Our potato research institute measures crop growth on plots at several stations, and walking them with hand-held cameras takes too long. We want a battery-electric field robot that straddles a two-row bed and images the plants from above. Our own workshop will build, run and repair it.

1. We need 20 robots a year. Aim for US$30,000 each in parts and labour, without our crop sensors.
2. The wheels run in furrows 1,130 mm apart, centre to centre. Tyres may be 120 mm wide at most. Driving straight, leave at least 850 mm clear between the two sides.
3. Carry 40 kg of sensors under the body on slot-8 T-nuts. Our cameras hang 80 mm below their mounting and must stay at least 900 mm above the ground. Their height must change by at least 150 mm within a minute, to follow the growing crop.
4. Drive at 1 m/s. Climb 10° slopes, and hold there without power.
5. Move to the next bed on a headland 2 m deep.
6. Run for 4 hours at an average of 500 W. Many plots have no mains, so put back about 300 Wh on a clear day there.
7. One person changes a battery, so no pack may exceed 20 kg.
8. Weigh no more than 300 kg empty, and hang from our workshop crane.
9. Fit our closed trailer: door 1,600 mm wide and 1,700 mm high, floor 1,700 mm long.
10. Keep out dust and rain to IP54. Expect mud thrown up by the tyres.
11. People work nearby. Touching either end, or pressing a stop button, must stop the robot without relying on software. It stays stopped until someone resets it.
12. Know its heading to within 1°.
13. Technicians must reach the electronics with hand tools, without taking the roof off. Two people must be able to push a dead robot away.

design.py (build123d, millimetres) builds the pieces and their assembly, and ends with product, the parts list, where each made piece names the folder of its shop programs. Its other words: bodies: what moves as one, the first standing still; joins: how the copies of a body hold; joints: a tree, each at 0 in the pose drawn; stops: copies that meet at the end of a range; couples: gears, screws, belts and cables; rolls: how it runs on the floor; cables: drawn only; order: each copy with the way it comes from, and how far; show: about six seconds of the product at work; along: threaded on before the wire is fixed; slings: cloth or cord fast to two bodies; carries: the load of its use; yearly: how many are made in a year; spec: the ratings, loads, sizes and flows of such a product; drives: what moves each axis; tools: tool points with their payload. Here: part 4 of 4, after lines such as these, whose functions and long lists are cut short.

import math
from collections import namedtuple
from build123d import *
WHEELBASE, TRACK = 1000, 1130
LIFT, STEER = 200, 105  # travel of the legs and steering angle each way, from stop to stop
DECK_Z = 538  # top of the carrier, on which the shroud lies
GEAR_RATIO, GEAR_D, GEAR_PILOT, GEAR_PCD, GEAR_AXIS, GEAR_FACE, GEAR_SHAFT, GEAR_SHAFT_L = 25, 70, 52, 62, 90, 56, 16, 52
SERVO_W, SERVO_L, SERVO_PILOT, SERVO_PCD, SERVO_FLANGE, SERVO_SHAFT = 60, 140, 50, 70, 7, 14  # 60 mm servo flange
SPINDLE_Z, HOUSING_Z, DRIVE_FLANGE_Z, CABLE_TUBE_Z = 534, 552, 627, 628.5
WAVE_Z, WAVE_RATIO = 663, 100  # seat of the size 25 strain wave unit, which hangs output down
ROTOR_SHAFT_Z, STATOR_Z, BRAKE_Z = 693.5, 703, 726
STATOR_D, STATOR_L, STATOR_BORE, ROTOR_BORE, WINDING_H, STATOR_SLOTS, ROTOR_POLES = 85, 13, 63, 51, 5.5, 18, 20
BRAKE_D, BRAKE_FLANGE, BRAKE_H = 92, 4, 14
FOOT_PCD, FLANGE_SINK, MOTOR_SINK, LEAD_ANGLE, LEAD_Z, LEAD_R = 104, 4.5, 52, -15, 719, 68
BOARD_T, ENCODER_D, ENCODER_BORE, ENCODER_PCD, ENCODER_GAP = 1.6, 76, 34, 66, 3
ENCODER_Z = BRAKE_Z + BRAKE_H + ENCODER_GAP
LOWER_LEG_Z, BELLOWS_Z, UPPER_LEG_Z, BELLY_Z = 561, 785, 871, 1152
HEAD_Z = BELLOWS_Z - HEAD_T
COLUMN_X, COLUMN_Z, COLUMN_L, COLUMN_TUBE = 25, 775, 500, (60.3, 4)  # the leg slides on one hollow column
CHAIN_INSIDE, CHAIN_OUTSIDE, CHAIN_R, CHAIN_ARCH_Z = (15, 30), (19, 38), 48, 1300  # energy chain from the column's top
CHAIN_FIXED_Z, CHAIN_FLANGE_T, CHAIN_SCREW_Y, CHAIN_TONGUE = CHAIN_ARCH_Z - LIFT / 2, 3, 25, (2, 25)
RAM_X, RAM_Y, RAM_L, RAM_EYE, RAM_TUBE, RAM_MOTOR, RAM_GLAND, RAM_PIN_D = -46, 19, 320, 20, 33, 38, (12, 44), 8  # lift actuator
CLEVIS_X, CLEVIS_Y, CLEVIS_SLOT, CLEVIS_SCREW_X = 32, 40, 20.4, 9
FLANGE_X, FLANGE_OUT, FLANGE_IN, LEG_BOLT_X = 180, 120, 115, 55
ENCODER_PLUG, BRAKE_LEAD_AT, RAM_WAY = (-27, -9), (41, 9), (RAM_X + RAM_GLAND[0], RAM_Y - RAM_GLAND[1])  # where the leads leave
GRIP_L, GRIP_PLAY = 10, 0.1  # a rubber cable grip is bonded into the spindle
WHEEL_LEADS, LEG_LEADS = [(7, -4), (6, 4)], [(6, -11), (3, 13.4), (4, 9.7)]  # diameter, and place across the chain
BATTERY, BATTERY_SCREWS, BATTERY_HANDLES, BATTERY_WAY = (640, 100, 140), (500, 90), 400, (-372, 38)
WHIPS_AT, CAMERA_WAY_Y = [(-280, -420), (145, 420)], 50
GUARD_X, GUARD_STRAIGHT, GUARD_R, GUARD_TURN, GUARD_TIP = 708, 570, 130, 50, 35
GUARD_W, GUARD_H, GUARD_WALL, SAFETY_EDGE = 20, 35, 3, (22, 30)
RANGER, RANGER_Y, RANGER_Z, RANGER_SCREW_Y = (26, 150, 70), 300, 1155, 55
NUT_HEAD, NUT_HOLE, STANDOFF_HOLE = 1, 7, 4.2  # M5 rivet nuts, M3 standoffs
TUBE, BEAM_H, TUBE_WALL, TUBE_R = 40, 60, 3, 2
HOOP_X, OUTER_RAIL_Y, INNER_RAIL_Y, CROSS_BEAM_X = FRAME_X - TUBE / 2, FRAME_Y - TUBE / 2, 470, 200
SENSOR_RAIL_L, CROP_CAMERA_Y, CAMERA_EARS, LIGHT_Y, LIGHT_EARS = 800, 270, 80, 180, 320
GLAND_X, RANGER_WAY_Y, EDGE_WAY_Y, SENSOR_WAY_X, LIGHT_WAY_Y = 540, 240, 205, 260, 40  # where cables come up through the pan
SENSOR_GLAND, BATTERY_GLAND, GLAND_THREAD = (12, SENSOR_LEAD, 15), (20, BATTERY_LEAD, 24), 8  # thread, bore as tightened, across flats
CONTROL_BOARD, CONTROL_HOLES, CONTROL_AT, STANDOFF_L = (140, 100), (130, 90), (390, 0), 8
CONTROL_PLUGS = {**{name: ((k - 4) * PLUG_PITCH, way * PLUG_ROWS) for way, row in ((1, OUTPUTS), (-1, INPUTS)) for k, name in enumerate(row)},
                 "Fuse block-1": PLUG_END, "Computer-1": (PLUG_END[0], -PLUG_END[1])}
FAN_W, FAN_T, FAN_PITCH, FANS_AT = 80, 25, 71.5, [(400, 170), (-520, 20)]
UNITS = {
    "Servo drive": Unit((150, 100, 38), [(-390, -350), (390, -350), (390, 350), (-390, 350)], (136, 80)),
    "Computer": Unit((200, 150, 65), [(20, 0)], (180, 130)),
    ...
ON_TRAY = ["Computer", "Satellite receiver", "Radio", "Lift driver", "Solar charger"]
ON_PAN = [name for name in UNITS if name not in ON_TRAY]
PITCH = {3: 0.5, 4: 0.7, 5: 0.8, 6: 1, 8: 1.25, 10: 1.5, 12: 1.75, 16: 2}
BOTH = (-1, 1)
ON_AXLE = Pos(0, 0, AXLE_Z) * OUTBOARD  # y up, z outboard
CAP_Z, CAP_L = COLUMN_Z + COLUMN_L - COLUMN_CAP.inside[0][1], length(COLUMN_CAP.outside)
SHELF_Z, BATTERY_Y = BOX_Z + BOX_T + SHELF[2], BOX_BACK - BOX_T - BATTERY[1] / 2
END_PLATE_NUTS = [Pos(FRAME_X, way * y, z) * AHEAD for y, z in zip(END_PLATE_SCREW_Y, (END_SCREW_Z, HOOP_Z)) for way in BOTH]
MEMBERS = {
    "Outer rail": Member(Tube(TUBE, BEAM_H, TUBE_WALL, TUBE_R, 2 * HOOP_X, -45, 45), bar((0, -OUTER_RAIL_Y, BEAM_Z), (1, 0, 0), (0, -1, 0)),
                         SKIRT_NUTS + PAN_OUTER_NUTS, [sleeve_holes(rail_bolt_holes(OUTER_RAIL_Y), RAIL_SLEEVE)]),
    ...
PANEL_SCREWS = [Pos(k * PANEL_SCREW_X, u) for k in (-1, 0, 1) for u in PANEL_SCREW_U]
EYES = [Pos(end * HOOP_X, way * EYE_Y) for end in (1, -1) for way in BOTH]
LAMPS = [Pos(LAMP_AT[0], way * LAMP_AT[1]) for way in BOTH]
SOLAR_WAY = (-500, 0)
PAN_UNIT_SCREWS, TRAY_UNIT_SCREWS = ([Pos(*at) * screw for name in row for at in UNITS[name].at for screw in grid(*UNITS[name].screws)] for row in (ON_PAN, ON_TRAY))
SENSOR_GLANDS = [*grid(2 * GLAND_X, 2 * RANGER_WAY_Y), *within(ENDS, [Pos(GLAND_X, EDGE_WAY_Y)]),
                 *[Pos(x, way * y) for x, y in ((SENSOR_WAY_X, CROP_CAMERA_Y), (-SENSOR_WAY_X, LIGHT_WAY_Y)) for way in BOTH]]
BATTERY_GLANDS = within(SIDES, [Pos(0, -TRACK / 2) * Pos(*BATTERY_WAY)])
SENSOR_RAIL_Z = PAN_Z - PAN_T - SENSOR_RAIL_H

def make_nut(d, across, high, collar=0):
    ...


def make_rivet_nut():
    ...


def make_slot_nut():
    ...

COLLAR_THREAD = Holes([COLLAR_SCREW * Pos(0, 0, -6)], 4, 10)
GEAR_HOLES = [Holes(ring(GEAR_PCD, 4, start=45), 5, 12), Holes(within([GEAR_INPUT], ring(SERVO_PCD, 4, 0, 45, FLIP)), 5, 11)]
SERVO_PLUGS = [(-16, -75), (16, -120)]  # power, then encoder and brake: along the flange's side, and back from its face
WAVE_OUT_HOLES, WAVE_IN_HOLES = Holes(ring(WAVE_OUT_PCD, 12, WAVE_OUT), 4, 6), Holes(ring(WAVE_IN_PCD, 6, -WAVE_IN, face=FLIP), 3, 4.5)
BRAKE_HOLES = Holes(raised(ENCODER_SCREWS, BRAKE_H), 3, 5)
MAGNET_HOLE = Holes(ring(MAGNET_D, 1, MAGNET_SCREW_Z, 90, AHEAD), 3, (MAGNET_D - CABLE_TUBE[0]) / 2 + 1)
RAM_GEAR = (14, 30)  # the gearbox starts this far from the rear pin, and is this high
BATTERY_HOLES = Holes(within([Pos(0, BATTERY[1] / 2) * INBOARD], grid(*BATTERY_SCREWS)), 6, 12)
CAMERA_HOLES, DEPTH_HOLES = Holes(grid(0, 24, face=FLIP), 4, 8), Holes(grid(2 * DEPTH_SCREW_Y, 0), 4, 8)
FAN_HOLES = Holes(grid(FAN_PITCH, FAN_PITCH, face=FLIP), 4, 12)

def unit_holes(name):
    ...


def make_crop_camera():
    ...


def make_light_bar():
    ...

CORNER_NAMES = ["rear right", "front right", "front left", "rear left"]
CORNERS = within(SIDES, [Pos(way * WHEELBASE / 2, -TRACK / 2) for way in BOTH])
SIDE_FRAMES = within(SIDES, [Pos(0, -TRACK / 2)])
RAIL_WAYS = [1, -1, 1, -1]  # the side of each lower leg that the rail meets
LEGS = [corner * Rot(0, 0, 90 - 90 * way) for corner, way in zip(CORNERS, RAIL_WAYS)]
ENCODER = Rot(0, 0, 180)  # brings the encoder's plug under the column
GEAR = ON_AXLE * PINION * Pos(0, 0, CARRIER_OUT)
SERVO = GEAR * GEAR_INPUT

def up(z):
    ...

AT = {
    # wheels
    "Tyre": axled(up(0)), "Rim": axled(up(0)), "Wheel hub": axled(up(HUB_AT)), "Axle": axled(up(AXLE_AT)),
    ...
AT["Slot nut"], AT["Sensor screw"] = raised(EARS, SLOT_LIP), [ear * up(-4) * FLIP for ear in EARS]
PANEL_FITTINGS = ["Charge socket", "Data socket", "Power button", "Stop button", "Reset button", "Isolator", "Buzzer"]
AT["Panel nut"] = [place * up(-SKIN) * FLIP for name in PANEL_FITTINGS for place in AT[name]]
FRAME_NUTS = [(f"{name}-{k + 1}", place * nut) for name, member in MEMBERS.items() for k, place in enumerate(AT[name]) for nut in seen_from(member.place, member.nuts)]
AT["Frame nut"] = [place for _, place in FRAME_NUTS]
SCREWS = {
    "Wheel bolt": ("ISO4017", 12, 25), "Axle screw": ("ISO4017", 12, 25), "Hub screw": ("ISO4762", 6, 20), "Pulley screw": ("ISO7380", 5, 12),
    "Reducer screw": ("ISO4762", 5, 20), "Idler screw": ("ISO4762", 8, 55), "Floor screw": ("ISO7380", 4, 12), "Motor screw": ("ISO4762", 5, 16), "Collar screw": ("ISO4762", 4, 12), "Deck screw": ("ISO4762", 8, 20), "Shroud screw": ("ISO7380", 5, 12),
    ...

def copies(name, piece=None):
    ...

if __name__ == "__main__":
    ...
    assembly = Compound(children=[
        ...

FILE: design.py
        *copies("Sensor rail screw"),  # Sensor rail screw
        *copies("Crop camera", make_crop_camera()),  # Crop camera
        *copies("Light bar", make_light_bar()),  # Light bar
        *copies("Slot nut", make_slot_nut()),  # Slot nut
        *copies("Sensor screw"),  # Sensor screw
        *copies("Panel nut", make_nut(22, 25, 3)),  # Panel nut
        *copies("Frame nut", make_rivet_nut()),  # Frame nut
    ])


# ================================================================ product
def names(*pieces):
    return [f"{piece}-{k + 1}" for piece in pieces for k in range(len(AT[piece]))]


def share(k, parts, *pieces):
    """The copies of these pieces that belong to the k-th of so many like parts."""
    return [name for piece in pieces for name in names(piece)[k * len(AT[piece]) // parts:(k + 1) * len(AT[piece]) // parts]]


def place_of(copy):
    piece, _, number = copy.rpartition("-")
    return AT[piece][int(number) - 1]


def point(place, at=(0, 0, 0)):
    return [round(v, 3) for v in (place * Pos(*at)).position]


def heading(place, way=(0, 0, 1)):
    return [round(v, 5) + 0 for v in (place * Pos(*way)).position - place.position]


def joined(many, few, how):
    """Each copy of one piece with the copy of the other that it sits in."""
    return [[name, names(few)[k * len(AT[few]) // len(AT[many])], how] for k, name in enumerate(names(many))]


def made(piece, material, finish):
    return {piece: {"folder": piece.lower().replace(" ", "_"), "material": material, "finish": finish}}


def bought(piece, what, finish, material=None, grams=None, threads=None, **more):
    entry = {"bought": what, "finish": finish, "material": material, "grams": grams, "threads": threads, **more}
    return {piece: {key: value for key, value in entry.items() if value is not None}}


def thread(male, d, start, end, pitch=None):
    return [{"male": male, "d": d, "pitch": pitch or PITCH[d], "from": [0, 0, start], "to": [0, 0, end]}]


def tapped(*sets):
    return [{"male": False, "d": holes.d, "pitch": PITCH[holes.d], "from": point(at), "to": point(at, (0, 0, -holes.depth))} for holes in sets for at in holes.places]


WHITE, SHEET, PLATE, PROFILE, STEEL = "white paint", "aluminium 5052-H32", "aluminium 6061-T6", "aluminium 6063-T6", "steel C45"
MADE = [
    (SHEET, WHITE, ["Shroud", "Shroud lid", "Battery box", "Battery shelf", "Box frame", "Box cover", "Side cover", "End cover", "Roof", "Plinth", "Socket panel", "Stop panel", "Front plate", "Rear plate", "Belly pan",
                    "Plinth rib", "Rail shim", "Mud floor", "Service tray"]),
    (PLATE, WHITE, ["Carrier plate", "Carrier deck", "Carrier rib", "Carrier web", "Foot plate", "Head plate", "Rail plate", "Bush plate", "Leg flange", "Leg gusset", *MEMBERS, "Rail sleeve", "Eye sleeve", "Guard sleeve"]),
    (PROFILE, WHITE, ["Lower leg", "Upper leg", "Rail", "Guard tube"]),
    (PLATE, "aluminium", ["Hub housing", "Steering housing", "Motor housing", "Rotor shaft", "Cable tube", "Clevis", "Bridge", "Guide sleeve", "Column cap", "Chain post"]),
    (PLATE, "black anodised aluminium", ["Wheel hub"]), (PROFILE, "aluminium", ["Sensor rail"]),
    (STEEL, "zinc steel", ["Axle", "Bearing spacer", "Pulley spacer", "Spindle", "Drive flange"]), ("structural steel S355", "chrome", ["Column"]),
    ("FR4", "green", ["Encoder board", "Control board"]),
]
BLACK_SCREWS = ["Side screw", "End screw", "Plate screw", "Lip screw", "Panel screw", "Rail screw", "Wheel bolt"]
GEAR_NAME = "sealed right-angle planetary reducer 70 mm, 25 to 1, 60 N m, 96 N m peak, taper roller output bearings, 3200 N radial at mid shaft"
SERVO_NAME = "sealed brushless servo motor 60 mm, 48 V 400 W, 1.27 N m, with 1024-line encoder and 24 V brake of 1.3 N m with a latching release lever"
IDLER_NAME, CHAIN_NAME = "eccentric belt tensioning roller 60 x 34, sealed ball bearing, throw 8, for M8", "energy chain 15 x 30, radius 48, 270 long, with end brackets and strain relief combs"
WAVE_NAME, MOTOR_NAME = "strain wave reducer, hollow unit 25, 100 to 1, 67 N m, bore 29", "frameless torque motor 85 x 13, bore 51, 1.4 N m, Hall sensors"
BRAKE_NAME, RAM_NAME = "thin spring-applied brake 1.5 N m, 24 V, bore 48 with two drive lugs", "electric linear actuator 24 V, 1500 N, 2500 N static, 6 mm/s, stroke 210, self-locking, with end switches and position potentiometer"
WHEEL_NAME, SOLAR_NAME = "pneumatic wheel 4.00-8 with inner tube on a split steel rim, 400 x 100, 230 kg", "solar panel 18 V 100 W, 1160 x 530, semi-flexible, with eyelets"
RIVET_NUT = ("blind rivet nut M5, flat head, sheet 0.5-3, steel", "zinc steel", "zinc steel", 2, thread(False, 5, NUT_HEAD, -12))
BARREL = thread(True, 22, 0, -14, 1)
UNIT_NAMES = {
    "Servo drive": ("two-channel servo drive 48 V, 2 x 15 A, 30 A peak, CAN, with safe torque off, and a 24 V input for its brake outputs", 650), "Computer": ("fanless computer 24 V 60 W", 1900),
    "Satellite receiver": ("RTK satellite receiver with heading and attitude sensor 24 V 3 W", 280), "Radio": ("radio modem and remote receiver 24 V 4 W, with two-channel stop output", 220),
    "Lift driver": ("four-channel dc motor driver 24 V, 4 x 5 A, CAN, with potentiometer inputs and enable", 300), "Solar charger": ("boost solar charger 18 V to 48 V, 150 W", 500),
    "Converter": ("dc converter 48 V to 24 V, 600 W, with remote on input", 1050), "Contactor": ("two-pole dc contactor 48 V 150 A with precharge and mirror contact, coil 24 V 6 W", 450),
    "Fuse": ("covered fuse box 58 V with minus bar: main fuse 150 A, branch fuses 25 A and 5 A", 380), "Bus bar": ("two-pole covered bus bar 150 A with a 20 A branch fuse", 380),
    "Drive bus": ("two-pole covered bus bar 150 A with four 40 A branch fuses", 380), "Fuse block": ("covered blade fuse block 24 V, four ways, with minus bar", 120),
    "Safety relay": ("two-channel safety relay 24 V 4 W, category 3, for stop buttons and 8k2 safety edges, with monitored reset and contactor feedback", 450),
}
FOAM = ["Box gasket", "Side gasket", "Skirt gasket", "End gasket", "Hoop gasket", "Panel gasket", "Plate gasket", "Flange gasket", "Pan end gasket", "Pan side gasket", "Tray gasket"]
PIECES = {
    **{piece: made(piece, material, finish)[piece] for material, finish, pieces in MADE for piece in pieces},
    **{piece: {"bought": f"{standard} M{d}x{long}", "finish": "blackened steel" if piece in BLACK_SCREWS else "stainless steel"} for piece, (standard, d, long) in SCREWS.items()},
    **bought("Tyre", WHEEL_NAME, "black rubber", "rubber", 2030), **bought("Rim", WHEEL_NAME, "black paint", "steel", 1500),
    **bought("Axle key", "parallel key 8 x 7 x 25, round ends", "bright steel", STEEL, 10), **bought("Pulley key", "parallel key 5 x 5 x 25, round ends", "bright steel", STEEL, 5),
    **bought("Axle washer", "large washer ISO7093 M12, 37 x 3", "zinc steel", "steel", 22), **bought("Pulley washer", "large washer M5, 20 x 2", "zinc steel", "steel", 5),
    **bought("Axle lock washer", "pair of wedge-locking washers M12, 13 x 19.5 x 2.5", "zinc steel", "steel", 3), **bought("Pulley lock washer", "pair of wedge-locking washers M5, 5.4 x 9 x 1.8", "zinc steel", "steel", 0.5),
    **bought("Leg washer", "ISO7089 M10", "stainless steel"), **bought("Eye washer", "ISO7089 M8", "stainless steel"),
    **bought("Axle bearing inner ring", "ball bearing 6206-2RS, 30 x 62 x 16", "ground steel", "bearing steel", 70), **bought("Axle bearing outer ring", "ball bearing 6206-2RS, 30 x 62 x 16", "ground steel", "bearing steel", 130),
    **bought("Wheel pulley", "timing pulley HTD 8M-30, 44 teeth, bore 30, keyway 8", "aluminium", "aluminium", 720), **bought("Motor pulley", "timing pulley HTD 8M-30, 22 teeth, flanged, bore 16, keyway 5", "blackened steel", "steel", 560),
    **bought("Belt", "timing belt HTD 8M-30, 840 long", "black rubber", "rubber", 147),
    **bought("Idler hub", IDLER_NAME, "zinc steel", "steel", 240), **bought("Idler roller", IDLER_NAME, "black plastic", "PA6-GF30 on a steel ring", 150),
    **bought("Axle seal", "rotary shaft seal 40 x 62 x 7, type AS, nbr", "black rubber", "rubber", 27), **bought("Spindle seal", "rotary shaft seal 50 x 72 x 8, type AS, nbr", "black rubber", "rubber", 37),
    **bought("Wheel reducer case", GEAR_NAME, "black paint", "aluminium and steel", 2250, tapped(*GEAR_HOLES)),
    **bought("Wheel reducer output", GEAR_NAME, "bright steel", "alloy steel", 380, thread(False, 5, GEAR_SHAFT_L, GEAR_SHAFT_L - 12.5)), **bought("Wheel reducer input", GEAR_NAME, "bright steel", "alloy steel", 150, tapped(COLLAR_THREAD)),
    **bought("Wheel motor case", SERVO_NAME, "black paint", "aluminium, steel and copper", 1400), **bought("Wheel motor rotor", SERVO_NAME, "bright steel", "steel and magnets", 450),
    **bought("Spindle bearing cup", "taper roller bearing 32008, 40 x 68 x 19", "ground steel", "bearing steel", 89), **bought("Spindle bearing cone", "taper roller bearing 32008, 40 x 68 x 19", "ground steel", "bearing steel", 181),
    **bought("Spindle nut", "self-locking bearing lock nut M40 x 1.5", "zinc steel", "steel", 85, thread(False, 40, 0, 9, 1.5)),
    **bought("Steering reducer housing", WAVE_NAME, "grey steel", "alloy steel", 1428), **bought("Steering reducer output", WAVE_NAME, "bright steel", "bearing steel", 420, tapped(WAVE_OUT_HOLES)),
    **bought("Steering reducer input", WAVE_NAME, "bright steel", "alloy steel", 200, tapped(WAVE_IN_HOLES)),
    **bought("Steering stator", MOTOR_NAME, "steel", "laminated silicon steel", 164), **bought("Steering windings", MOTOR_NAME, "copper", "copper, potted", 172), **bought("Steering rotor", MOTOR_NAME, "nickel", "steel ring with neodymium magnets", 120),
    **bought("Steering brake", BRAKE_NAME, "zinc steel", "steel", 480, tapped(BRAKE_HOLES)), **bought("Steering brake disc", BRAKE_NAME, "dark grey", "steel hub with linings", 45),
    **bought("Encoder spacer", "spacer sleeve 3.2 x 6 x 3", "white plastic", "PA6", 0.1), **bought("Encoder magnet", "ring magnet 32 x 24 x 4, magnetised across, on an aluminium hub", "nickel", "neodymium and aluminium", 17, tapped(MAGNET_HOLE)),
    **bought("Magnet screw", "ISO4026 M3x4", "stainless steel"), **bought("Stop pin", "ISO2338 10x24", "ground steel"),
    **bought("Clevis pin", "shoulder screw ISO7379 8 x 40, M6", "blackened steel", "alloy steel", 23, thread(True, 6, -CLEVIS_Y, -CLEVIS_Y - 11)), **bought("Clevis nut", "ISO7040 M6", "stainless steel"),
    **bought("Actuator housing", RAM_NAME, "aluminium", "aluminium and zinc", 880), **bought("Actuator rod", RAM_NAME, "chrome", "stainless steel", 420),
    **bought("Guide bush", "wrapped composite bush 60 x 65 x 40", "grey steel", "steel with a PTFE lining", 147),
    **bought("Sleeve circlip", "external circlip DIN471 75 x 2.5", "blackened steel", "spring steel", 25, flexible=True),
    **bought("Chain end", CHAIN_NAME, "black plastic", "PA6-GF30", 12), **bought("Chain", CHAIN_NAME, "black plastic", "PA6-GF30", 80),
    **bought("Bellows", "square bellows 182 x 158, 74 closed, 280 open, coated polyester, with end frames", "black fabric", "fabric", 380),
    **bought("Leg nut", "ISO7040 M10", "stainless steel"), **bought("Guard bolt nut", "ISO7040 M6", "stainless steel"),
    **bought("Eye nut", "ISO7040 M8", "stainless steel"), **bought("Lamp nut", "ISO7040 M8", "stainless steel"), **bought("Aerial nut", "ISO4035 M6", "nickel"),
    **bought("Stud nut", "lock nut M16 x 1.5", "nickel", "brass", 8, thread(False, 16, 0, 5, 1.5)), **bought("Panel nut", "lock nut M22 x 1", "nickel", "brass", 4, thread(False, 22, 0, 3, 1)),
    **bought("Box nut", *RIVET_NUT), **bought("Guard nut", *RIVET_NUT), **bought("Frame nut", *RIVET_NUT), **bought("Roof nut", *RIVET_NUT), **bought("Tray nut", *RIVET_NUT),
    **bought("Solar rivet", "closed-end blind rivet 4 x 9.5, dome head", "aluminium", "aluminium", 0.5), **bought("Sealing washer", "bonded sealing washer M8, 8.4 x 20 x 1", "zinc steel", "steel with an NBR lip", 2),
    **bought("Standoff", f"STANDOFF M3x{STANDOFF_L}", "zinc steel"),
    **bought("Slot nut", "T-slot nut for profile, slot 8, M5, steel", "zinc steel", "steel", 9, thread(False, 5, -1.5, 5.5)),
    **bought("Box grommet", "sealing grommet for a 20 mm hole and a 12 mm cable, 2 mm panel", "black rubber", "rubber", 2),
    **bought("Battery seal", "bonded sealing washer M6, 6.4 x 14 x 1", "zinc steel", "steel with an NBR lip", 1),
    **{name: bought(name, "sealing cable gland M12, for cables of 3 to 7 mm", "black plastic", "PA6", 4, thread(True, 12, 0, -GLAND_THREAD, 1.5))[name] for name in ("Sensor gland", "Camera gland")},
    **bought("Battery gland", "sealing cable gland M20, for cables to 13 mm", "black plastic", "PA6", 11, thread(True, 20, 0, -GLAND_THREAD, 1.5)),
    **{name: bought(name, "gland lock nut M12 x 1.5", "black plastic", "PA6", 1, thread(False, 12, 0, 5, 1.5))[name] for name in ("Sensor gland nut", "Camera gland nut")},
    **bought("Battery gland nut", "gland lock nut M20 x 1.5", "black plastic", "PA6", 2, thread(False, 20, 0, 5, 1.5)),
    **bought("Wheel cable grip", "slit sealing insert 20 mm, for cables of 7 and 6", "black rubber", "rubber", 3),
    **{name: bought(name, "self-adhesive foam strip 7 x 1.5, closed-cell EPDM", "black foam", "foam", 4)[name] for name in FOAM},
    **bought("Cover spacer", "self-adhesive spacer ring 5.3 x 15 x 1", "white plastic", "PA6", 0.2),
    **bought("Battery", "sealed lithium iron phosphate battery 48 V 30 Ah with 80 A protection board, thermistor, 100 A fuse and two strap handles", "dark blue paint", "cells in an aluminium case", 13000, tapped(BATTERY_HOLES)),
    **{name: bought(name, what, "black paint" if name in ("Computer", "Contactor", "Fuse", "Bus bar", "Drive bus", "Fuse block") else "aluminium", "aluminium case", grams, tapped(unit_holes(name)))[name] for name, (what, grams) in UNIT_NAMES.items()},
    **bought("Fan", "filter fan 80 x 25, 24 V 2.4 W", "black plastic", "PBT", 95, tapped(FAN_HOLES)), **bought("Exit filter", "exit filter 80 x 80, IP54", "black plastic", "PBT", 40, tapped(FAN_HOLES)),
    **bought("Safety edge", "pressure-sensitive safety edge 22 x 30, 8k2, on its adhesive rail", "#3c3c3e rubber", "rubber EPDM", 750), **bought("Guard plug", "tube plug 35 x 20", "black plastic", "LDPE", 4),
    **bought("Range sensor", "twin ultrasonic range sensor 24 V 1 W", "white plastic", "ASA", 220),
    **bought("Solar sheet", SOLAR_NAME, "white plastic", "PET laminate", 1400), **bought("Solar cells", SOLAR_NAME, "#cbd0e2 plastic", "silicon", 350),
    **bought("Lifting eye", "swivel eye bolt M8 x 60, grade 10, 300 kg in any direction", "blackened steel", "alloy steel", 72, thread(True, 8, 0, -60)),
    **bought("Antenna base", "satellite antenna 104 mm, stud M16 with O-ring", "dark grey paint", "aluminium", 220, thread(True, 16, 0, -14, 1.5)), **bought("Antenna dome", "satellite antenna 104 mm, stud M16 with O-ring", "white plastic", "ASA", 80),
    **bought("Signal tower", "signal tower 42 mm, three tiers, 24 V 4 W, on a pole with a foot gasket", "white plastic", "PC", 210, thread(True, 16, 0, -14, 1.5)),
    **bought("Whip aerial", "whip aerial 120 mm with sealed bulkhead socket", "black plastic", "TPE", 18, thread(True, 6, 0, -10)),
    **bought("Lamp body", "LED spot lamp 70 mm, 24 V 10 W, on a stirrup", "black paint", "aluminium", 260, thread(True, 8, 0, -14)), **bought("Lamp lens", "LED spot lamp 70 mm, 24 V 10 W, on a stirrup", "white plastic", "PC", 12),
    **bought("Camera body", "sealed colour camera 40 mm with lens, 24 V 3 W", "black paint", "aluminium", 120, tapped(CAMERA_HOLES)), **bought("Camera front", "sealed colour camera 40 mm with lens, 24 V 3 W", "#b3202c paint", "aluminium", 20),
    **bought("Depth camera", "sealed stereo depth camera 5 V 3 W, with panel gasket", "dark grey paint", "aluminium", 120, tapped(DEPTH_HOLES)),
    **bought("Crop camera", "sealed multispectral camera 24 V 6 W", "black paint", "aluminium", 420), **bought("Light bar", "LED light bar 24 V 15 W", "aluminium", "aluminium", 450),
    **bought("Charge socket", "sealed panel socket M22, 48 V 20 A, with pilot contact and cap", "yellow plastic", "PA6", 30, BARREL), **bought("Data socket", "sealed panel socket M22, data, with cap", "black plastic", "PA6", 25, BARREL),
    **bought("Power button", "sealed panel push button 22 mm, latching, 2 NO, lit 24 V", "stainless steel", "stainless steel", 30, BARREL),
    **bought("Reset button", "sealed panel push button 22 mm, momentary, 1 NO", "stainless steel", "stainless steel", 30, BARREL), **bought("Buzzer", "sealed panel buzzer 22 mm, 24 V 0.5 W", "grey plastic", "PA6", 20, BARREL),
    **bought("Stop button", "emergency stop button 22 mm, 40 mm head, twist release, 2 NC", "red plastic", "PA6", 60, BARREL), **bought("Isolator", "sealed battery isolator switch 48 V 150 A, IP67, with panel gasket", "red plastic", "PA6", 130, BARREL),
}

# What moves as one, by piece.
WHEEL_PIECES = ["Tyre", "Rim", "Wheel hub", "Axle", "Wheel bolt", "Axle key", "Axle washer", "Axle lock washer", "Axle screw", "Axle bearing inner ring", "Bearing spacer", "Pulley spacer", "Wheel pulley"]
PINION_PIECES = ["Motor pulley", "Pulley key", "Pulley washer", "Pulley lock washer", "Pulley screw", "Wheel reducer output"]
WHEEL_ROTOR_PIECES = ["Wheel reducer input", "Collar screw", "Wheel motor rotor"]
CARRIER_PIECES = ["Carrier plate", "Carrier deck", "Carrier rib", "Deck screw", "Shroud", "Shroud lid", "Shroud screw", "Axle bearing outer ring", "Axle seal", "Hub housing", "Hub screw", "Belt",
                  "Wheel reducer case", "Reducer screw", "Wheel motor case", "Motor screw", "Spindle", "Spindle bearing cone", "Spindle nut", "Drive flange", "Flange screw", "Cable tube",
                  "Steering reducer output", "Encoder magnet", "Magnet screw", "Wheel cable grip", "Carrier web", "Mud floor", "Floor screw", "Idler hub", "Idler roller", "Idler screw"]
STEER_ROTOR_PIECES = ["Steering reducer input", "Rotor shaft", "Rotor screw", "Steering rotor", "Steering brake disc"]
SIDE_PIECES = ["Lower leg", "Rail", "Rail plate", "Rail screw", "Tie bolt", "Foot plate", "Foot screw", "Head plate", "Column", "Steering housing", "Stop pin", "Spindle seal", "Spindle bearing cup",
               "Steering reducer housing", "Motor housing", "Housing screw", "Steering stator", "Steering windings", "Steering brake", "Brake screw", "Encoder spacer", "Encoder board", "Encoder screw",
               "Actuator rod", "Bellows", "Bellows screw", "Rail shim", "Column cap", "Cap screw", "Chain end"]
SIDE_NAMES = ["right side", "left side"]
LEG_HALVES = ["Clevis", "Clevis pin", "Clevis nut", "Clevis screw", "Chain screw"]  # of each leg's copies, the first half go with the side and the others with the body
BODIES = {name: share(side, 2, *SIDE_PIECES) + share(4 * side, 8, *LEG_HALVES) + share(4 * side + 2, 8, *LEG_HALVES) for side, name in enumerate(SIDE_NAMES)}
for k, corner in enumerate(CORNER_NAMES):
    for link, pieces in (("carrier", CARRIER_PIECES), ("wheel", WHEEL_PIECES), ("pinion", PINION_PIECES), ("wheel rotor", WHEEL_ROTOR_PIECES), ("steering rotor", STEER_ROTOR_PIECES)):
        BODIES[f"{corner} {link}"] = share(k, 4, *pieces)
BELOW = {name for body in BODIES.values() for name in body}
BODIES["body"] = [name for name in names(*AT) if name not in BELOW]

# The lift driver keeps all four actuators in step by their potentiometers, and halts them if two differ by 1 mm. The steering is driven to 5 degrees short of its stops.
JOINTS = [{"name": "right lift", "type": "slide", "on": "right side", "moves": "body", "at": [0, -TRACK / 2, UPPER_LEG_Z], "axis": [0, 0, 1], "range": [0, LIFT]},
          {"name": "left lift", "type": "slide", "on": "body", "moves": "left side", "at": [0, TRACK / 2, UPPER_LEG_Z], "axis": [0, 0, -1], "range": [0, LIFT]}]
DRIVES = [{"joint": f"{side} lift", "by": [f"Actuator housing-{n}", f"Actuator rod-{n}"], "rated": 3000, "peak": 3000, "speed": 6, "brake": True}
          for side, n in (("right", 1), ("left", 3))]
STOPS = [{"joint": f"{side} lift", "at": at, "between": [f"Guide sleeve-{n}", f"{piece}-{n}"]} for side, n in (("right", 1), ("left", 3)) for at, piece in ((0, "Head plate"), (LIFT, "Column cap"))]
COUPLES = []

for k, corner in enumerate(CORNER_NAMES):
    at, n, side = CORNERS[k], k + 1, SIDE_NAMES[k // 2]
    for name, on, moves, place, axis in (("steering", side, "carrier", at * up(DECK_Z), [0, 0, 1]), ("steering rotor", side, "steering rotor", at * up(STATOR_Z), [0, 0, 1]),
                                         ("wheel", f"{corner} carrier", "wheel", at * ON_AXLE, [0, 1, 0]), ("pinion", f"{corner} carrier", "pinion", at * GEAR, [0, 1, 0]),
                                         ("wheel rotor", f"{corner} carrier", "wheel rotor", at * SERVO, heading(at * SERVO))):
        JOINTS.append({"name": f"{corner} {name}", "type": "hinge", "on": on, "moves": f"{corner} {moves}", "at": point(place), "axis": axis, **({"range": [-STEER, STEER]} if name == "steering" else {})})
    STOPS += [{"joint": f"{corner} steering", "at": way * STEER, "between": [f"Drive flange-{n}", f"Stop pin-{n}"]} for way in BOTH]
    COUPLES += [{"follows": f"{corner} steering rotor", "drive": f"{corner} steering", "ratio": -WAVE_RATIO, "between": [f"Steering reducer input-{n}", f"Steering reducer output-{n}"], "unit": True},
                {"follows": f"{corner} pinion", "drive": f"{corner} wheel", "between": [f"Motor pulley-{n}", f"Wheel pulley-{n}"], "belt": f"Belt-{n}"},
                {"follows": f"{corner} wheel rotor", "drive": f"{corner} pinion", "ratio": GEAR_RATIO, "between": [f"Wheel reducer input-{n}", f"Wheel reducer output-{n}"], "unit": True}]
    DRIVES += [{"joint": f"{corner} steering", "by": [f"Steering stator-{n}", f"Steering rotor-{n}"], "rated": 67, "peak": 157, "speed": 90, "brake": True},
               {"joint": f"{corner} wheel", "by": [f"Wheel motor case-{n}", f"Wheel motor rotor-{n}"], "rated": 54, "peak": 108, "speed": 360, "brake": True}]

# Welds are TIG. Hoop posts and slopes: right front, right rear, left rear, left front; ends: front, rear.
HOOP_SIDE, HOOP_END = (1, 1, 2, 2), (1, 2, 2, 1)
FRAME_WELDS = [[f"{rail}-{side}", f"End beam-{end}", "weld"] for rail in ("Outer rail", "Inner rail") for side in (1, 2) for end in (1, 2)]
FRAME_WELDS += [[f"Cross beam-{end}", f"Inner rail-{side}", "weld"] for side in (1, 2) for end in (1, 2)]
for n, (side, end) in enumerate(zip(HOOP_SIDE, HOOP_END), 1):
    FRAME_WELDS += [[f"Hoop post-{n}", f"Outer rail-{side}", "weld"], [f"Hoop post-{n}", f"End beam-{end}", "weld"], [f"Hoop slope-{n}", f"Hoop post-{n}", "weld"], [f"Hoop slope-{n}", f"Hoop top-{end}", "weld"]]
JOINS = [
    *FRAME_WELDS, *joined("Guard arm", "End beam", "weld"), *joined("Plinth", "Roof", "weld"), *joined("Plinth rib", "Plinth", "weld"), *joined("Rail plate", "Rail", "weld"),
    *joined("Carrier deck", "Carrier plate", "weld"), *joined("Carrier rib", "Carrier plate", "weld"), *joined("Carrier rib", "Carrier deck", "weld"), *joined("Carrier web", "Carrier plate", "weld"),
    *joined("Bush plate", "Upper leg", "weld"), *joined("Leg flange", "Upper leg", "weld"), *joined("Leg gusset", "Upper leg", "weld"), *joined("Leg gusset", "Leg flange", "weld"),
    *joined("Battery shelf", "Battery box", "weld"), *joined("Battery shelf", "Box frame", "weld"), *joined("Upper leg", "Battery box", "weld"), *joined("Box frame", "Battery box", "weld"), *joined("Upper leg", "Box frame", "weld"),
    # Sleeves are welded into a chamfer and dressed flush; the chamfer is drawn filled
    *[[name, f"{('Outer rail', 'Inner rail')[k % 2]}-{k // 8 + 1}", "weld"] for k, name in enumerate(names("Rail sleeve"))], *joined("Eye sleeve", "Hoop top", "weld"),
    *[[name, host, "weld"] for name, host in zip(names("Guard sleeve"), sorted(2 * names("Guard tube")) + names("Guard arm"))],
    # Rivets and rivet nuts are upset behind the wall by their tool
    *[[name, host, "crimp"] for name, (host, _) in zip(names("Frame nut"), FRAME_NUTS)],
    *joined("Box nut", "Box frame", "crimp"), *joined("Guard nut", "Guard tube", "crimp"), *joined("Roof nut", "Roof", "crimp"), *joined("Tray nut", "Belly pan", "crimp"), *joined("Solar rivet", "Plinth", "crimp"),
    # Standoffs clinch; bushes, dowels, the ribs of the plugs and the rubber of the seals are sold oversize. All are drawn as fitted
    *joined("Standoff", "Belly pan", "press"), *joined("Guard plug", "Guard tube", "press"), *joined("Axle seal", "Hub housing", "press"), *joined("Spindle seal", "Steering housing", "press"),
    *joined("Guide bush", "Guide sleeve", "press"), *joined("Stop pin", "Steering housing", "press"), *joined("Column", "Head plate", "press"), *joined("Sleeve circlip", "Guide sleeve", "snap"),
    # Bearing seats are k6 and N7, and each ring stands against a shoulder or a spacer.
    *joined("Axle bearing outer ring", "Hub housing", "press"), *joined("Axle bearing inner ring", "Axle", "press"), *joined("Spindle bearing cup", "Steering housing", "press"),
    *joined("Wheel cable grip", "Spindle", "glue"), *joined("Steering stator", "Motor housing", "glue"), *joined("Steering rotor", "Rotor shaft", "glue"), *joined("Cable tube", "Spindle", "glue"),
    *joined("Wheel motor rotor", "Wheel reducer input", "clamp"), *joined("Safety edge", "Guard tube", "glue"), *joined("Solar sheet", "Plinth", "glue"),
    *joined("Box gasket", "Box frame", "glue"), *joined("Side gasket", "Roof", "glue"), *joined("End gasket", "Hoop top", "glue"), *joined("Panel gasket", "Side cover", "glue"),
    *joined("Hoop gasket", "Hoop top", "glue"), *joined("Skirt gasket", "Outer rail", "glue"), *joined("Flange gasket", "Leg flange", "glue"),
    *joined("Pan end gasket", "Belly pan", "glue"), *joined("Pan side gasket", "Belly pan", "glue"), *joined("Tray gasket", "Service tray", "glue"),
    *joined("Plate gasket", "End cover", "glue"), *[[name, host, "glue"] for name, host in zip(names("Cover spacer"), sorted(len(PANEL_SCREWS) * names("Side cover")) + sorted(len(END_PLATE_NUTS) * names("End cover")))],
    *joined("Solar cells", "Solar sheet", "glue"),  # laminated by the panel's maker
]


def put(pieces, way=(0, 0, 1), travel=100):
    """Steps that bring these copies in, each along a direction of its own coordinates."""
    ways = {}
    for name in pieces:
        ways.setdefault(tuple(heading(place_of(name), way)), []).append(name)
    return [{"put": together, "from": list(along), "travel": travel} for along, together in ways.items()]


def unit(pieces, way=(0, 0, 1), travel=100):
    return [{"put": pieces, "from": heading(place_of(pieces[0]), way), "travel": travel}]


def group(name, steps, way=None, travel=100):
    return [{"group": name, "steps": steps}, {"put": ["@" + name], **({"from": way, "travel": travel} if way else {})}]


def first(pieces):
    return [{"put": pieces}]


BACK, ABOVE, UNDER = (0, 0, -1), [0, 0, 1], [0, 0, -1]


def corner_steps(k):
    def of(*pieces):
        return share(k, 4, *pieces)

    def half(j, *pieces):
        return share(2 * k + j, 8, *pieces)

    name, inboard = CORNER_NAMES[k], heading(CORNERS[k], (0, 1, 0))
    tapers, balls = ("Spindle bearing cup", "Spindle bearing cone"), ("Axle bearing outer ring", "Axle bearing inner ring")
    reducer = first(of("Steering reducer housing", "Steering reducer output", "Steering reducer input")) + put(of("Drive flange"), BACK) + put(of("Flange screw"))
    stator = first(of("Motor housing")) + unit(of("Steering stator", "Steering windings"))
    carrier = first(of("Carrier plate")) + put(of("Carrier deck")) + put(of("Carrier rib"), (1, 0, 0), 200) + put(of("Carrier web"), (0, 1, 0))
    gearmotor = first(of("Wheel reducer case", "Wheel reducer output", "Wheel reducer input")) + unit(of("Wheel motor case", "Wheel motor rotor"), BACK) + put(of("Motor screw"), travel=160) + put(of("Collar screw")) + put(of("Pulley key"), (1, 0, 0))
    hub = first(of("Hub housing")) + unit(half(0, *balls), BACK) + put(of("Bearing spacer")) + unit(half(1, *balls)) + put(of("Axle seal"), BACK) + put(of("Axle"), BACK, 160)
    ram = first(of("Actuator housing", "Actuator rod")) + put(of("Clevis"), BACK) + put(of("Clevis pin")) + put(of("Clevis nut"))
    head = first(of("Head plate")) + put(of("Column")) + group(f"{name} actuator", ram, ABOVE, 150) + put(half(0, "Clevis screw"))
    return (first(of("Steering housing")) + unit(half(0, *tapers)) + put(of("Spindle seal"), BACK) + put(of("Spindle"), BACK, 120) + unit(half(1, *tapers)) + put(of("Spindle nut")) + put(of("Stop pin")) + put(of("Cable tube"))
            + group(f"{name} steering reducer", reducer, ABOVE, 150) + put(of("Rotor shaft")) + put(of("Rotor screw")) + put(of("Steering rotor"))
            + group(f"{name} stator", stator, ABOVE) + put(of("Housing screw"), travel=120) + unit(of("Steering brake", "Steering brake disc")) + put(of("Brake screw"))
            + put(of("Encoder spacer")) + put(of("Encoder board")) + put(of("Encoder screw")) + put(of("Encoder magnet")) + put(of("Magnet screw")) + put(of("Foot plate"), BACK) + put(of("Foot screw"))
            + group(f"{name} carrier", carrier, UNDER) + put(of("Deck screw"), travel=40) + put(of("Wheel cable grip"), BACK, 40)
            + group(f"{name} gearmotor", gearmotor, inboard, 220) + put(of("Reducer screw")) + put(of("Mud floor"), (0, 1, 0), 170) + put(of("Floor screw"))
            + group(f"{name} hub", hub, inboard, 220) + put(of("Hub screw"))
            + put(of("Pulley spacer")) + put(of("Axle key"), (1, 0, 0), 40) + put(of("Wheel pulley", "Motor pulley")) + put(of("Wheel hub"), BACK)
            + put(of("Axle washer", "Pulley washer")) + put(of("Axle lock washer", "Pulley lock washer")) + put(of("Axle screw", "Pulley screw"))
            + [{"put": of("Belt"), "in_place": "wound"}] + unit(of("Idler hub", "Idler roller")) + put(of("Idler screw"))  # the endless belt goes on 7 mm slack; the idler then tensions it to 450 N
            + unit(of("Rim", "Tyre"), BACK, 150) + put(of("Wheel bolt")) + put(of("Shroud"), travel=230) + put(of("Shroud lid"), travel=160) + put(of("Shroud screw"))
            + put(of("Lower leg"), (1, 0, 0), 230) + group(f"{name} head", head, ABOVE) + put(of("Tie bolt"), travel=720) + put(of("Bellows"), travel=520) + put(of("Bellows screw"), travel=520))


def side_steps(side):
    """Both legs find their own line in their guides before the rail is shimmed and screwed between them."""
    def of(*pieces):
        return share(side, 2, *pieces)

    name, legs, outboard = SIDE_NAMES[side], (2 * side, 2 * side + 1), heading(SIDE_FRAMES[side], (0, -1, 0))
    steps = first(of("Battery box")) + put(of("Battery shelf"), (-1, 0, 0), 150) + put(of("Box frame"))
    steps += [{"put": share(k, 4, "Upper leg"), "from": heading(LEGS[k], (-1, 0, 0)), "travel": 50} for k in legs]
    steps += [{"put": of(plate), "from": way, "travel": 100} for plate, way in (("Bush plate", UNDER), ("Leg flange", ABOVE))]
    steps += put(of("Leg gusset"), (1, 1, 0), 60) + put(of("Box nut")) + put(of("Box grommet")) + put(of("Flange gasket"), (1, 1, 0), 20)
    for k in legs:
        guide = first(share(k, 4, "Guide sleeve")) + put(share(k, 4, "Guide bush"), travel=160)
        steps += (group(f"{CORNER_NAMES[k]} guide", guide, ABOVE, 340) + put(share(k, 4, "Sleeve circlip"), BACK, 40)
                  + group(f"{CORNER_NAMES[k]} corner", corner_steps(k), UNDER, 480))
    top_screws = [screw for k in legs for screw in share(2 * k + 1, 8, "Clevis screw")]
    rail = first(of("Rail")) + put(of("Rail plate"), BACK) + put(of("Rail shim"), BACK)
    return (steps + put(of("Bridge"), travel=140) + put(of("Bridge screw") + top_screws, travel=140) + put(of("Column cap")) + put(of("Cap screw")) + put(of("Cuff screw"))
            + group(f"{name} rail", rail, outboard, 220) + put(of("Rail screw"), travel=60))


def fitted(name, plate, fittings, extra=()):
    """A panel with its fittings and their nuts."""
    nuts = dict(zip(names(*PANEL_FITTINGS), names("Panel nut")))
    return group(name, first([plate]) + put(fittings) + put([nuts[fitting] for fitting in fittings]) + list(extra), heading(place_of(plate)))


def from_the_ends(pieces, rise):
    """Steps that bring these copies in from the nearer end of the robot, and then up into place."""
    return [{"put": [name for name in pieces if way * place_of(name).position.X > 0], "path": [[0, 0, -rise], [way * 350, 0, 0]]} for way in BOTH]


def guard_steps(end):
    def of(*pieces):
        return share(end, 2, *pieces)

    return (first(of("Guard tube")) + put(share(end, 4, "Guard sleeve")) + put(of("Guard nut")) + put(of("Guard plug"), travel=30) + put(of("Safety edge"), (1, 0, 0))
            + put(of("Range sensor"), (-1, 0, 0)) + put(of("Range sensor screw")))


FRAME_STEPS = (first(["Cross beam-1"]) + put(["Inner rail-1"], (0, -1, 0)) + put(["Cross beam-2"], (0, 0, 1)) + put(["Inner rail-2"], (0, -1, 0)) + put(names("End beam"), (0, 1, 0)) + put(names("Outer rail"), (0, 1, 0))
               + put(names("Hoop post"), (1, 0, 0)) + put(names("Hoop slope"), (0, 1, 0)) + put(names("Hoop top"), (0, 1, 0)) + put(names("Guard arm"), (0, -1, 0))
               + put(names("Rail sleeve", "Eye sleeve") + share(1, 2, "Guard sleeve"), travel=65) + put(names("Frame nut"), travel=30))
PAN_STEPS = (first(["Belly pan-1"]) + put(names("Standoff"), BACK) + put(names("Tray nut"), travel=30) + put(names("Sensor gland", "Battery gland")) + put(names("Sensor gland nut", "Battery gland nut"))
             + put(names(*ON_PAN, "Fan", "Exit filter", "Chain post")) + put(names("Unit screw")[:len(PAN_UNIT_SCREWS)] + names("Fan screw", "Post screw"))
             + put(["Control board-1"]) + put(names("Board screw")) + put(names("Pan end gasket", "Pan side gasket")))
TRAY_STEPS = first(["Service tray-1"]) + put(names(*ON_TRAY, "Tray gasket")) + put(names("Unit screw")[len(PAN_UNIT_SCREWS):])
EYE_SPACERS, EYE_SEALS, LAMP_SEALS = names("Sealing washer")[:len(EYES)], names("Sealing washer")[len(EYES):-len(LAMPS)], names("Sealing washer")[-len(LAMPS):]
ROOF_STEPS = (first(["Plinth-1"]) + put(names("Plinth rib"), BACK) + put(["Roof-1"], BACK) + put(names("Roof nut"), travel=30) + unit(["Solar sheet-1", "Solar cells-1"]) + put(names("Solar rivet"))
              + put(["Camera gland-1"]) + put(["Camera gland nut-1"], travel=10) + put(LAMP_SEALS)
              + unit(["Camera body-1", "Camera front-1"]) + put(names("Camera screw"), travel=60)
              + [step for k in (0, 1) for pair in (("Antenna base", "Antenna dome"), ("Lamp body", "Lamp lens")) for step in unit(share(k, 2, *pair))]
              + put(names("Signal tower", "Whip aerial")) + put(names("Stud nut", "Aerial nut", "Lamp nut"), travel=30))
ORDER = (FRAME_STEPS + group("belly", PAN_STEPS, UNDER, 120) + put(names("Pan screw")) + put(names("Sensor rail"), BACK)
         + [{"put": [name], "from": [0, math.copysign(1, place_of(name).position.Y), 0], "travel": 500} for name in sorted(names("Slot nut"), key=lambda name: abs(place_of(name).position.Y))]
         + put(names("Sensor rail screw")) + put(names("Crop camera", "Light bar"), BACK) + put(names("Sensor screw"))
         + [step for side, name in enumerate(SIDE_NAMES) for step in group(name, side_steps(side), UNDER, 260)]
         + from_the_ends(share(0, 2, "Leg washer"), 125) + from_the_ends(names("Leg bolt"), 125) + put(share(1, 2, "Leg washer")) + put(names("Leg nut"))
         + [{"put": names("Chain end", "Chain")[k::4], "from": ABOVE, "travel": 220} for k in range(4)] + put(names("Chain screw"), travel=90)
         + put(names("Battery"), (0, -1, 0), 200) + put(names("Battery seal")) + put(names("Battery screw")) + put(names("Box gasket")) + put(names("Box cover")) + put(names("Box screw"))
         + put(names("Hoop gasket"), (0, 1, 0), 240) + put(EYE_SPACERS) + group("roof", ROOF_STEPS, ABOVE, 150) + put(names("Roof screw") + EYE_SEALS) + put(names("Lifting eye"))
         + from_the_ends(names("Eye washer"), 35) + from_the_ends(names("Eye nut"), 35) + put(names("End gasket")) + put(names("Side gasket", "Skirt gasket"))
         + put(names("End cover")) + put(names("End screw")) + put(names("Side cover"), travel=150) + put(names("Side screw", "Lip screw")) + put(names("Panel gasket", "Plate gasket", "Cover spacer"))
         + fitted("socket panel", "Socket panel-1", names("Charge socket", "Data socket", "Power button")) + fitted("stop panel", "Stop panel-1", ["Stop button-1"]) + put(names("Panel screw"))
         + fitted("front plate", "Front plate-1", ["Buzzer-1"], put(["Depth camera-1"], BACK) + put(names("Depth camera screw")))
         + fitted("rear plate", "Rear plate-1", ["Stop button-2", "Reset button-1", "Isolator-1"]) + put(names("Plate screw"))
         + group("tray", TRAY_STEPS, UNDER, 200) + put(names("Tray screw"))
         + [step for end, name in enumerate(("front guard", "rear guard")) for step in group(name, guard_steps(end), ABOVE, 300)] + put(names("Guard bolt"), travel=260) + put(names("Guard bolt nut")))


# ---------------------------------------------------------------- wiring
BEND = 3.2  # a cable's bends, in diameters
LOOP_Z, TIER_Z, TIER_PITCH = 1235, 1250, 7  # inside the body the cables cross above the beams, in tiers
BEHIND_PANEL = {"Charge socket": 24, "Data socket": 24, "Power button": 30, "Reset button": 30, "Buzzer": 30, "Stop button": 47, "Isolator": 50}
BELOW_ROOF = {"Antenna base": 14, "Signal tower": 14, "Lamp body": 14, "Whip aerial": 10}


def along(place, *points):
    return [(place * Pos(*at)).position for at in points]


def riser(place, at, way=1):
    """A lead that runs straight up, or down, from this point to its tier."""
    start = along(place, at)[0]
    return [start, start + Vector(0, 0, way)]


def lead(copy, other, slot):
    """The corners of a cable from its terminal on this copy into the body. slot runs from -1 to 1 along a row of terminals."""
    piece, place = copy.rpartition("-")[0], place_of(copy)
    if piece in UNITS:
        long, _, high = UNITS[piece].size
        return riser(place, (slot * (long / 2 - 7), 0, high + 3))
    if piece == "Control board":
        return riser(place, (*CONTROL_PLUGS[other], BOARD_T))
    if piece in BEHIND_PANEL:
        return along(place, *[(11 * slot, 0, -BEHIND_PANEL[piece] - run) for run in (0, 35)])
    if piece in BELOW_ROOF:
        return riser(place, (0, 0, -BELOW_ROOF[piece]), -1)
    if piece == "Solar sheet":
        return riser(place, (*SOLAR_WAY, -12), -1)
    if piece == "Fan":
        return riser(place, (-FAN_PITCH / 2, FAN_PITCH / 2, FAN_T))
    if piece == "Depth camera":
        return along(place, (0, 0, -28), (0, 0, -60))
    if piece == "Camera body":  # a drip loop beside the camera, and in over the hoop
        loop = along(place, (-32, 0, 24), (-52, 0, 24), (-52, CAMERA_WAY_Y, 40), (0, CAMERA_WAY_Y, 40), (0, CAMERA_WAY_Y, -16))
        return loop + riser(Pos(loop[-1]), (-70, 0, 0), -1)
    if piece == "Actuator housing":
        k = names(piece).index(copy)
        return along(place, (*RAM_GLAND, RAM_GEAR[0] - 11)) + along(LEGS[k], (*RAM_WAY, LOOP_Z)) + along(CORNERS[k], (RAIL_WAYS[k] * RAM_WAY[0], FLANGE_IN + TUBE, LOOP_Z))
    # The others come up through the nearest gland of the belly pan.
    side = math.copysign(1, place.position.Y)
    if piece == "Battery":
        outside = along(place, (-BATTERY[0] / 2 - 10, BATTERY_WAY[1] - BATTERY_Y, 30))
    elif piece == "Range sensor":
        outside = along(place, (-RANGER[0] / 2, math.copysign(1, place.position.X) * side * (RANGER_WAY_Y - RANGER_Y), -28))
    elif piece == "Safety edge":
        outside = along(place, *[(GUARD_X + GUARD_W, EDGE_WAY_Y, z) for z in (-SAFETY_EDGE[1] / 2, -40)])
    elif piece == "Crop camera":
        outside = along(place, (0, -30, -25))
    else:
        outside = along(place, (side * (LIGHT_Y - LIGHT_WAY_Y), -20, -16))
    gland = min((at.position for at in SENSOR_GLANDS + BATTERY_GLANDS), key=lambda at: (at - outside[-1]).length)
    return outside + riser(Pos(gland), (0, 0, outside[-1].Z))


def cable(d, corners):
    """Runs straight between its corners, each a body, a point and perhaps a radius, and rounds every one."""
    through = []
    for k, (body, at, *radius) in enumerate(corners):
        before, after = at - corners[max(k - 1, 0)][1], corners[min(k + 1, len(corners) - 1)][1] - at
        ways = [way.normalized() for way in (before, after) if way.length]
        cut = (radius or [BEND * d])[0] * math.tan(math.radians(ways[0].get_angle(ways[-1])) / 2)
        for way, run in zip(ways, (-cut, cut)) if cut > 0.5 else [(ways[0].add(ways[-1]).normalized(), 0)]:
            stop = [body, point(Pos(at + way * run)), heading(Location(), tuple(way))]
            through += [stop] if stop not in through[-1:] else []
    return {"d": d, "finish": "black rubber", "through": through}


def on_tier(corners, tier):
    *rest, last = corners
    upright = abs((last - rest[-1]).normalized().Z) > 0.999
    return [("body", at) for at in (*rest, Vector(last.X, last.Y, TIER_Z + tier * TIER_PITCH) if upright else last)]


def leg_cables(k):
    """From each motor, brake and encoder of a corner up the column and through the energy chain. The wheel's two twist along the steering axis."""
    corner, leg, way, side, carrier = CORNERS[k], LEGS[k], RAIL_WAYS[k], SIDE_NAMES[k // 2], f"{CORNER_NAMES[k]} carrier"
    power, signal = along(corner * SERVO, *[(x, SERVO_W / 2 + 7, z) for x, z in SERVO_PLUGS])
    (power_d, power_y), (signal_d, signal_y), (motor_d, motor_y), (brake_d, brake_y), (encoder_d, encoder_y) = WHEEL_LEADS + LEG_LEADS
    level, spoke, gripped = power.Z, leg * Rot(0, 0, LEAD_ANGLE), SPINDLE_Z + 1 + GRIP_L

    def on(body, points):
        return [(body, at) for at in points]

    def up_the_column(y):
        arch, down, turn = CHAIN_ARCH_Z + CHAIN_R, COLUMN_X + 2 * CHAIN_R, CHAIN_FIXED_Z - 28
        return (on(side, along(leg, (COLUMN_X, y, LOOP_Z), (COLUMN_X, y, CAP_Z + CAP_L))) + [("body", at, CHAIN_R) for at in along(leg, (COLUMN_X, y, arch), (down, y, arch))]
                + on("body", along(leg, (down, y, turn), (down + 50, y, turn))))

    def up_the_axis(y):
        return on(carrier, along(corner, (0, y, level), (0, y, gripped))) + on(side, along(leg, (4.5, way * y, HEAD_Z - 8))) + up_the_column(way * y)

    return [
        (power_d, on(carrier, [power]) + up_the_axis(power_y)),
        (signal_d, on(carrier, [signal, *along(corner * SERVO, (SERVO_PLUGS[1][0], SERVO_W / 2 + 7, SERVO_PLUGS[0][1]))]) + up_the_axis(signal_y)),
        (motor_d, on(side, along(spoke, (STATOR_D / 2 - 2.2, 0, LEAD_Z), (LEAD_R, 0, LEAD_Z), (LEAD_R, 0, HEAD_Z - 10.5), (LEAD_R - 25, 0, HEAD_Z + 4))) + up_the_column(motor_y)),
        (brake_d, on(side, along(leg, (*BRAKE_LEAD_AT, BRAKE_Z + BRAKE_H), (*BRAKE_LEAD_AT, BELLOWS_Z))) + up_the_column(brake_y)),
        (encoder_d, on(side, along(leg * ENCODER, (*ENCODER_PLUG, ENCODER_Z + BOARD_T), (*ENCODER_PLUG, BELLOWS_Z))) + up_the_column(encoder_y)),
    ]


# Diameter, from, to, tier.
WIRING = [
    # 48 V
    (12, "Battery-1", "Fuse-1", 9), (12, "Battery-2", "Fuse-1", 11), (7, "Charge socket-1", "Fuse-1", 5), (6, "Solar sheet-1", "Solar charger-1", 1), (6, "Solar charger-1", "Fuse-1", 5),
    (10, "Fuse-1", "Isolator-1", 0), (10, "Isolator-1", "Bus bar-1", 14), (10, "Fuse-1", "Bus bar-1", 1), (7, "Bus bar-1", "Converter-1", 5),
    (10, "Bus bar-1", "Contactor-1", 1), (10, "Contactor-1", "Drive bus-1", 3), (10, "Bus bar-1", "Drive bus-1", 2),
    (9, "Drive bus-1", "Servo drive-1", 1), (9, "Drive bus-1", "Servo drive-2", 11), (9, "Drive bus-1", "Servo drive-3", 9), (9, "Drive bus-1", "Servo drive-4", 9),
    # 24 V
    (8, "Converter-1", "Fuse block-1", 1), (6, "Fuse block-1", "Computer-1", 0), (6, "Fuse block-1", "Control board-1", 7), (6, "Fuse block-1", "Safety relay-1", 2),
    (7, "Fuse block-1", "Contactor-1", 11), (7, "Contactor-1", "Lift driver-1", 4), (4, "Power button-1", "Converter-1", 7), (4, "Converter-1", "Control board-1", 3),
    (5, "Actuator housing-1", "Lift driver-1", 2), (5, "Actuator housing-2", "Lift driver-1", 1), (5, "Actuator housing-3", "Lift driver-1", 0), (5, "Actuator housing-4", "Lift driver-1", 1),
    # stop circuit
    (5, "Stop button-1", "Safety relay-1", 11), (5, "Stop button-2", "Safety relay-1", 0), (5, "Safety edge-1", "Safety relay-1", 2), (5, "Safety edge-2", "Safety relay-1", 7),
    (4, "Radio-1", "Safety relay-1", 9), (4, "Reset button-1", "Safety relay-1", 1), (5, "Safety relay-1", "Contactor-1", 5), (4, "Safety relay-1", "Lift driver-1", 1),
    (5, "Safety relay-1", "Servo drive-1", 2), (5, "Safety relay-1", "Servo drive-2", 0), (5, "Safety relay-1", "Servo drive-3", 4), (5, "Safety relay-1", "Servo drive-4", 0),
    # CAN
    (5, "Computer-1", "Control board-1", 8), (5, "Computer-1", "Servo drive-1", 3), (5, "Servo drive-1", "Lift driver-1", 6), (5, "Lift driver-1", "Servo drive-2", 13),
    (5, "Servo drive-2", "Servo drive-3", 8), (5, "Servo drive-3", "Servo drive-4", 1),
    # control board
    (4, "Fan-1", "Control board-1", 0), (4, "Fan-2", "Control board-1", 4), (4, "Signal tower-1", "Control board-1", 2), (5, "Light bar-1", "Control board-1", 5), (5, "Light bar-2", "Control board-1", 10),
    (4, "Lamp body-1", "Control board-1", 3), (4, "Lamp body-2", "Control board-1", 0), (4, "Buzzer-1", "Control board-1", 2), (4, "Power button-1", "Control board-1", 3),
    (4, "Charge socket-1", "Control board-1", 10), (4, "Safety relay-1", "Control board-1", 0), (5, "Range sensor-1", "Control board-1", 1), (5, "Range sensor-2", "Control board-1", 0),
    (5, "Range sensor-3", "Control board-1", 7), (5, "Range sensor-4", "Control board-1", 11),
    # computer
    (5, "Satellite receiver-1", "Computer-1", 1), (5, "Radio-1", "Computer-1", 0), (5, "Crop camera-1", "Computer-1", 4), (5, "Crop camera-2", "Computer-1", 1),
    (5, "Camera body-1", "Computer-1", 6), (4, "Depth camera-1", "Computer-1", 1), (5, "Data socket-1", "Computer-1", 2), (5, "Data socket-2", "Computer-1", 7),
    (5, "Data socket-3", "Computer-1", 4), (5, "Data socket-4", "Computer-1", 4), (5, "Data socket-5", "Computer-1", 4),
    (4, "Antenna base-1", "Satellite receiver-1", 8), (4, "Antenna base-2", "Satellite receiver-1", 0), (3, "Whip aerial-1", "Radio-1", 0), (3, "Whip aerial-2", "Radio-1", 6),
]
LEG_TIERS = [6, 4, 1, 3, 0]
TERMINALS = {copy: sorted((row for row in WIRING if copy in row), key=lambda row: sum(place_of(end).position.X for end in row[1:3])) for copy in names(*AT)}
for drive in names("Servo drive"):  # the leg's cables take the terminals nearest to it
    wires = range(len(LEG_TIERS))
    TERMINALS[drive] = [*TERMINALS[drive], *wires] if place_of(drive).position.X > 0 else [*reversed(wires), *TERMINALS[drive]]


def terminal(copy, wire, tier, other=None):
    return on_tier(lead(copy, other, (2 * TERMINALS[copy].index(wire) + 1) / len(TERMINALS[copy]) - 1), tier)


CABLES = [cable(row[0], terminal(row[1], row, row[3], row[2]) + terminal(row[2], row, row[3], row[1])[::-1]) for row in WIRING]
for k in range(len(LEGS)):
    for wire, ((d, corners), tier) in enumerate(zip(leg_cables(k), LEG_TIERS)):
        CABLES.append(cable(d, corners + on_tier(riser(Pos(corners[-1][1]), (0, 0, 0)), tier)[1:] + terminal(f"Servo drive-{k + 1}", wire, tier)[::-1]))


def steered(*angles):
    return {f"{corner} steering": angle for corner, angle in zip(CORNER_NAMES, angles)}


product = {
    "name": "High-clearance field scouting robot",
    "yearly": 20,
    "pieces": PIECES,
    "bodies": BODIES,
    "joins": JOINS,
    "joints": JOINTS,
    "stops": STOPS,
    "couples": COUPLES,
    "drives": DRIVES,
    "slings": [[name, SIDE_NAMES[k // 2], "body"] for k, name in enumerate(names("Bellows"))],
    "rolls": {"along": [1, 0, 0], "wheels": [[f"{corner} wheel", f"Tyre-{k + 1}"] for k, corner in enumerate(CORNER_NAMES)]},
    "tools": [{"on": "Sensor rail-1", "at": [CROSS_BEAM_X, 0, SENSOR_RAIL_Z], "payload_kg": 40}],  # the payload hangs on both rails
    "carries": [{"on": names("Sensor rail"), "newtons": 400}],
    "order": ORDER,
    # Rails
    #   48 V, battery side: two 30 Ah batteries in parallel, 80 A each, to the fuse box. The charge socket (25 A fuse) and the solar charger (5 A fuse) end there too,
    #     so they charge while the isolator is open, and nothing behind it is then live.
    #   48 V, isolated: 150 A fuse, 150 A isolator, bus bar (10 mm cables, 25 mm2); 134 A at the peak. It feeds the converter (14 A) and the contactor.
    #   48 V, switched: contactor, drive bus, four servo drives, 15 A each and 30 A at the peak (9 mm cables, 2 x 4 mm2).
    #   24 V: the converter, 25 A, to the fuse block: computer (3 A), control board (3.5 A), safety relay (4 A, with the coil and all eight brakes) and, through the contactor's
    #     second pole, the lift driver (12 A). The power button switches the converter on; the control board holds it on until the computer has shut down.
    #   5 V and 3.3 V: made on the control board (0.5 A); each servo drive gives its encoders 5 V.
    # Stop circuit, in two channels and without software
    #   both stop buttons (2 NC each), both safety edges and the radio's stop go to the safety relay. It drops the contactor, whose mirror contact it watches, takes the torque
    #   and the brakes' 24 V from each servo drive (5 mm cables) and the enable from the lift driver. Only the reset button starts it again.
    #   The edges give about 15 mm, in which all four brakes together stop 0.2 m/s on the level, but not downhill (19 mm); the computer keeps to that speed when crabbing, and while a range sensor or the depth camera sees anything within 1.5 m.
    # Each corner, on its own servo drive
    #   wheel motor, 10 A and 20 A peak: channel 1, 7 mm cable down the steering axis; its encoder and 24 V brake: 6 mm cable beside it
    #   steering motor with Hall sensors, 5 A and 10 A peak: channel 2, 6 mm cable; its 24 V brake: brake output, 3 mm cable; encoder board: SSI input, 4 mm cable
    #   lift actuator with potentiometer and end switches, 3 A: one channel of the lift driver, 5 mm cable
    # On the control board, 4 and 5 mm cables
    #   power button, the safety relay's state and the charge socket's pilot (no driving while plugged in) on inputs, range sensors on RS-485;
    #   fans, spot lamps, light bars, signal tower and buzzer on low-side outputs
    #   leads with 24 V end in JST PH plugs (loads 2 ways, range sensors 4, power button 5, signal tower 6), the others in JST XH (contacts 2, converter 3, CAN 4)
    # On the computer, 4 and 5 mm cables with supply and data
    #   cameras, satellite receiver and radio (each with two aerials), data sockets; CAN from the control board to the last servo drive
    "cables": CABLES,
    "show": [{"move": {"roll": 700}, "seconds": 1.5}, {"move": {"right lift": LIFT, "left lift": LIFT}, "seconds": 1.5}, {"move": {"roll": 1200}, "seconds": 1},
             {"move": steered(90, -90, -90, 90), "seconds": 1.2}, {"move": {**steered(0, 0, 0, 0), "right lift": 0, "left lift": 0}, "seconds": 1.3}],
    "spec": {"grams": 240000, "volts": 48, "watts": 500, "run_hours": 4, "ip": 54},
}
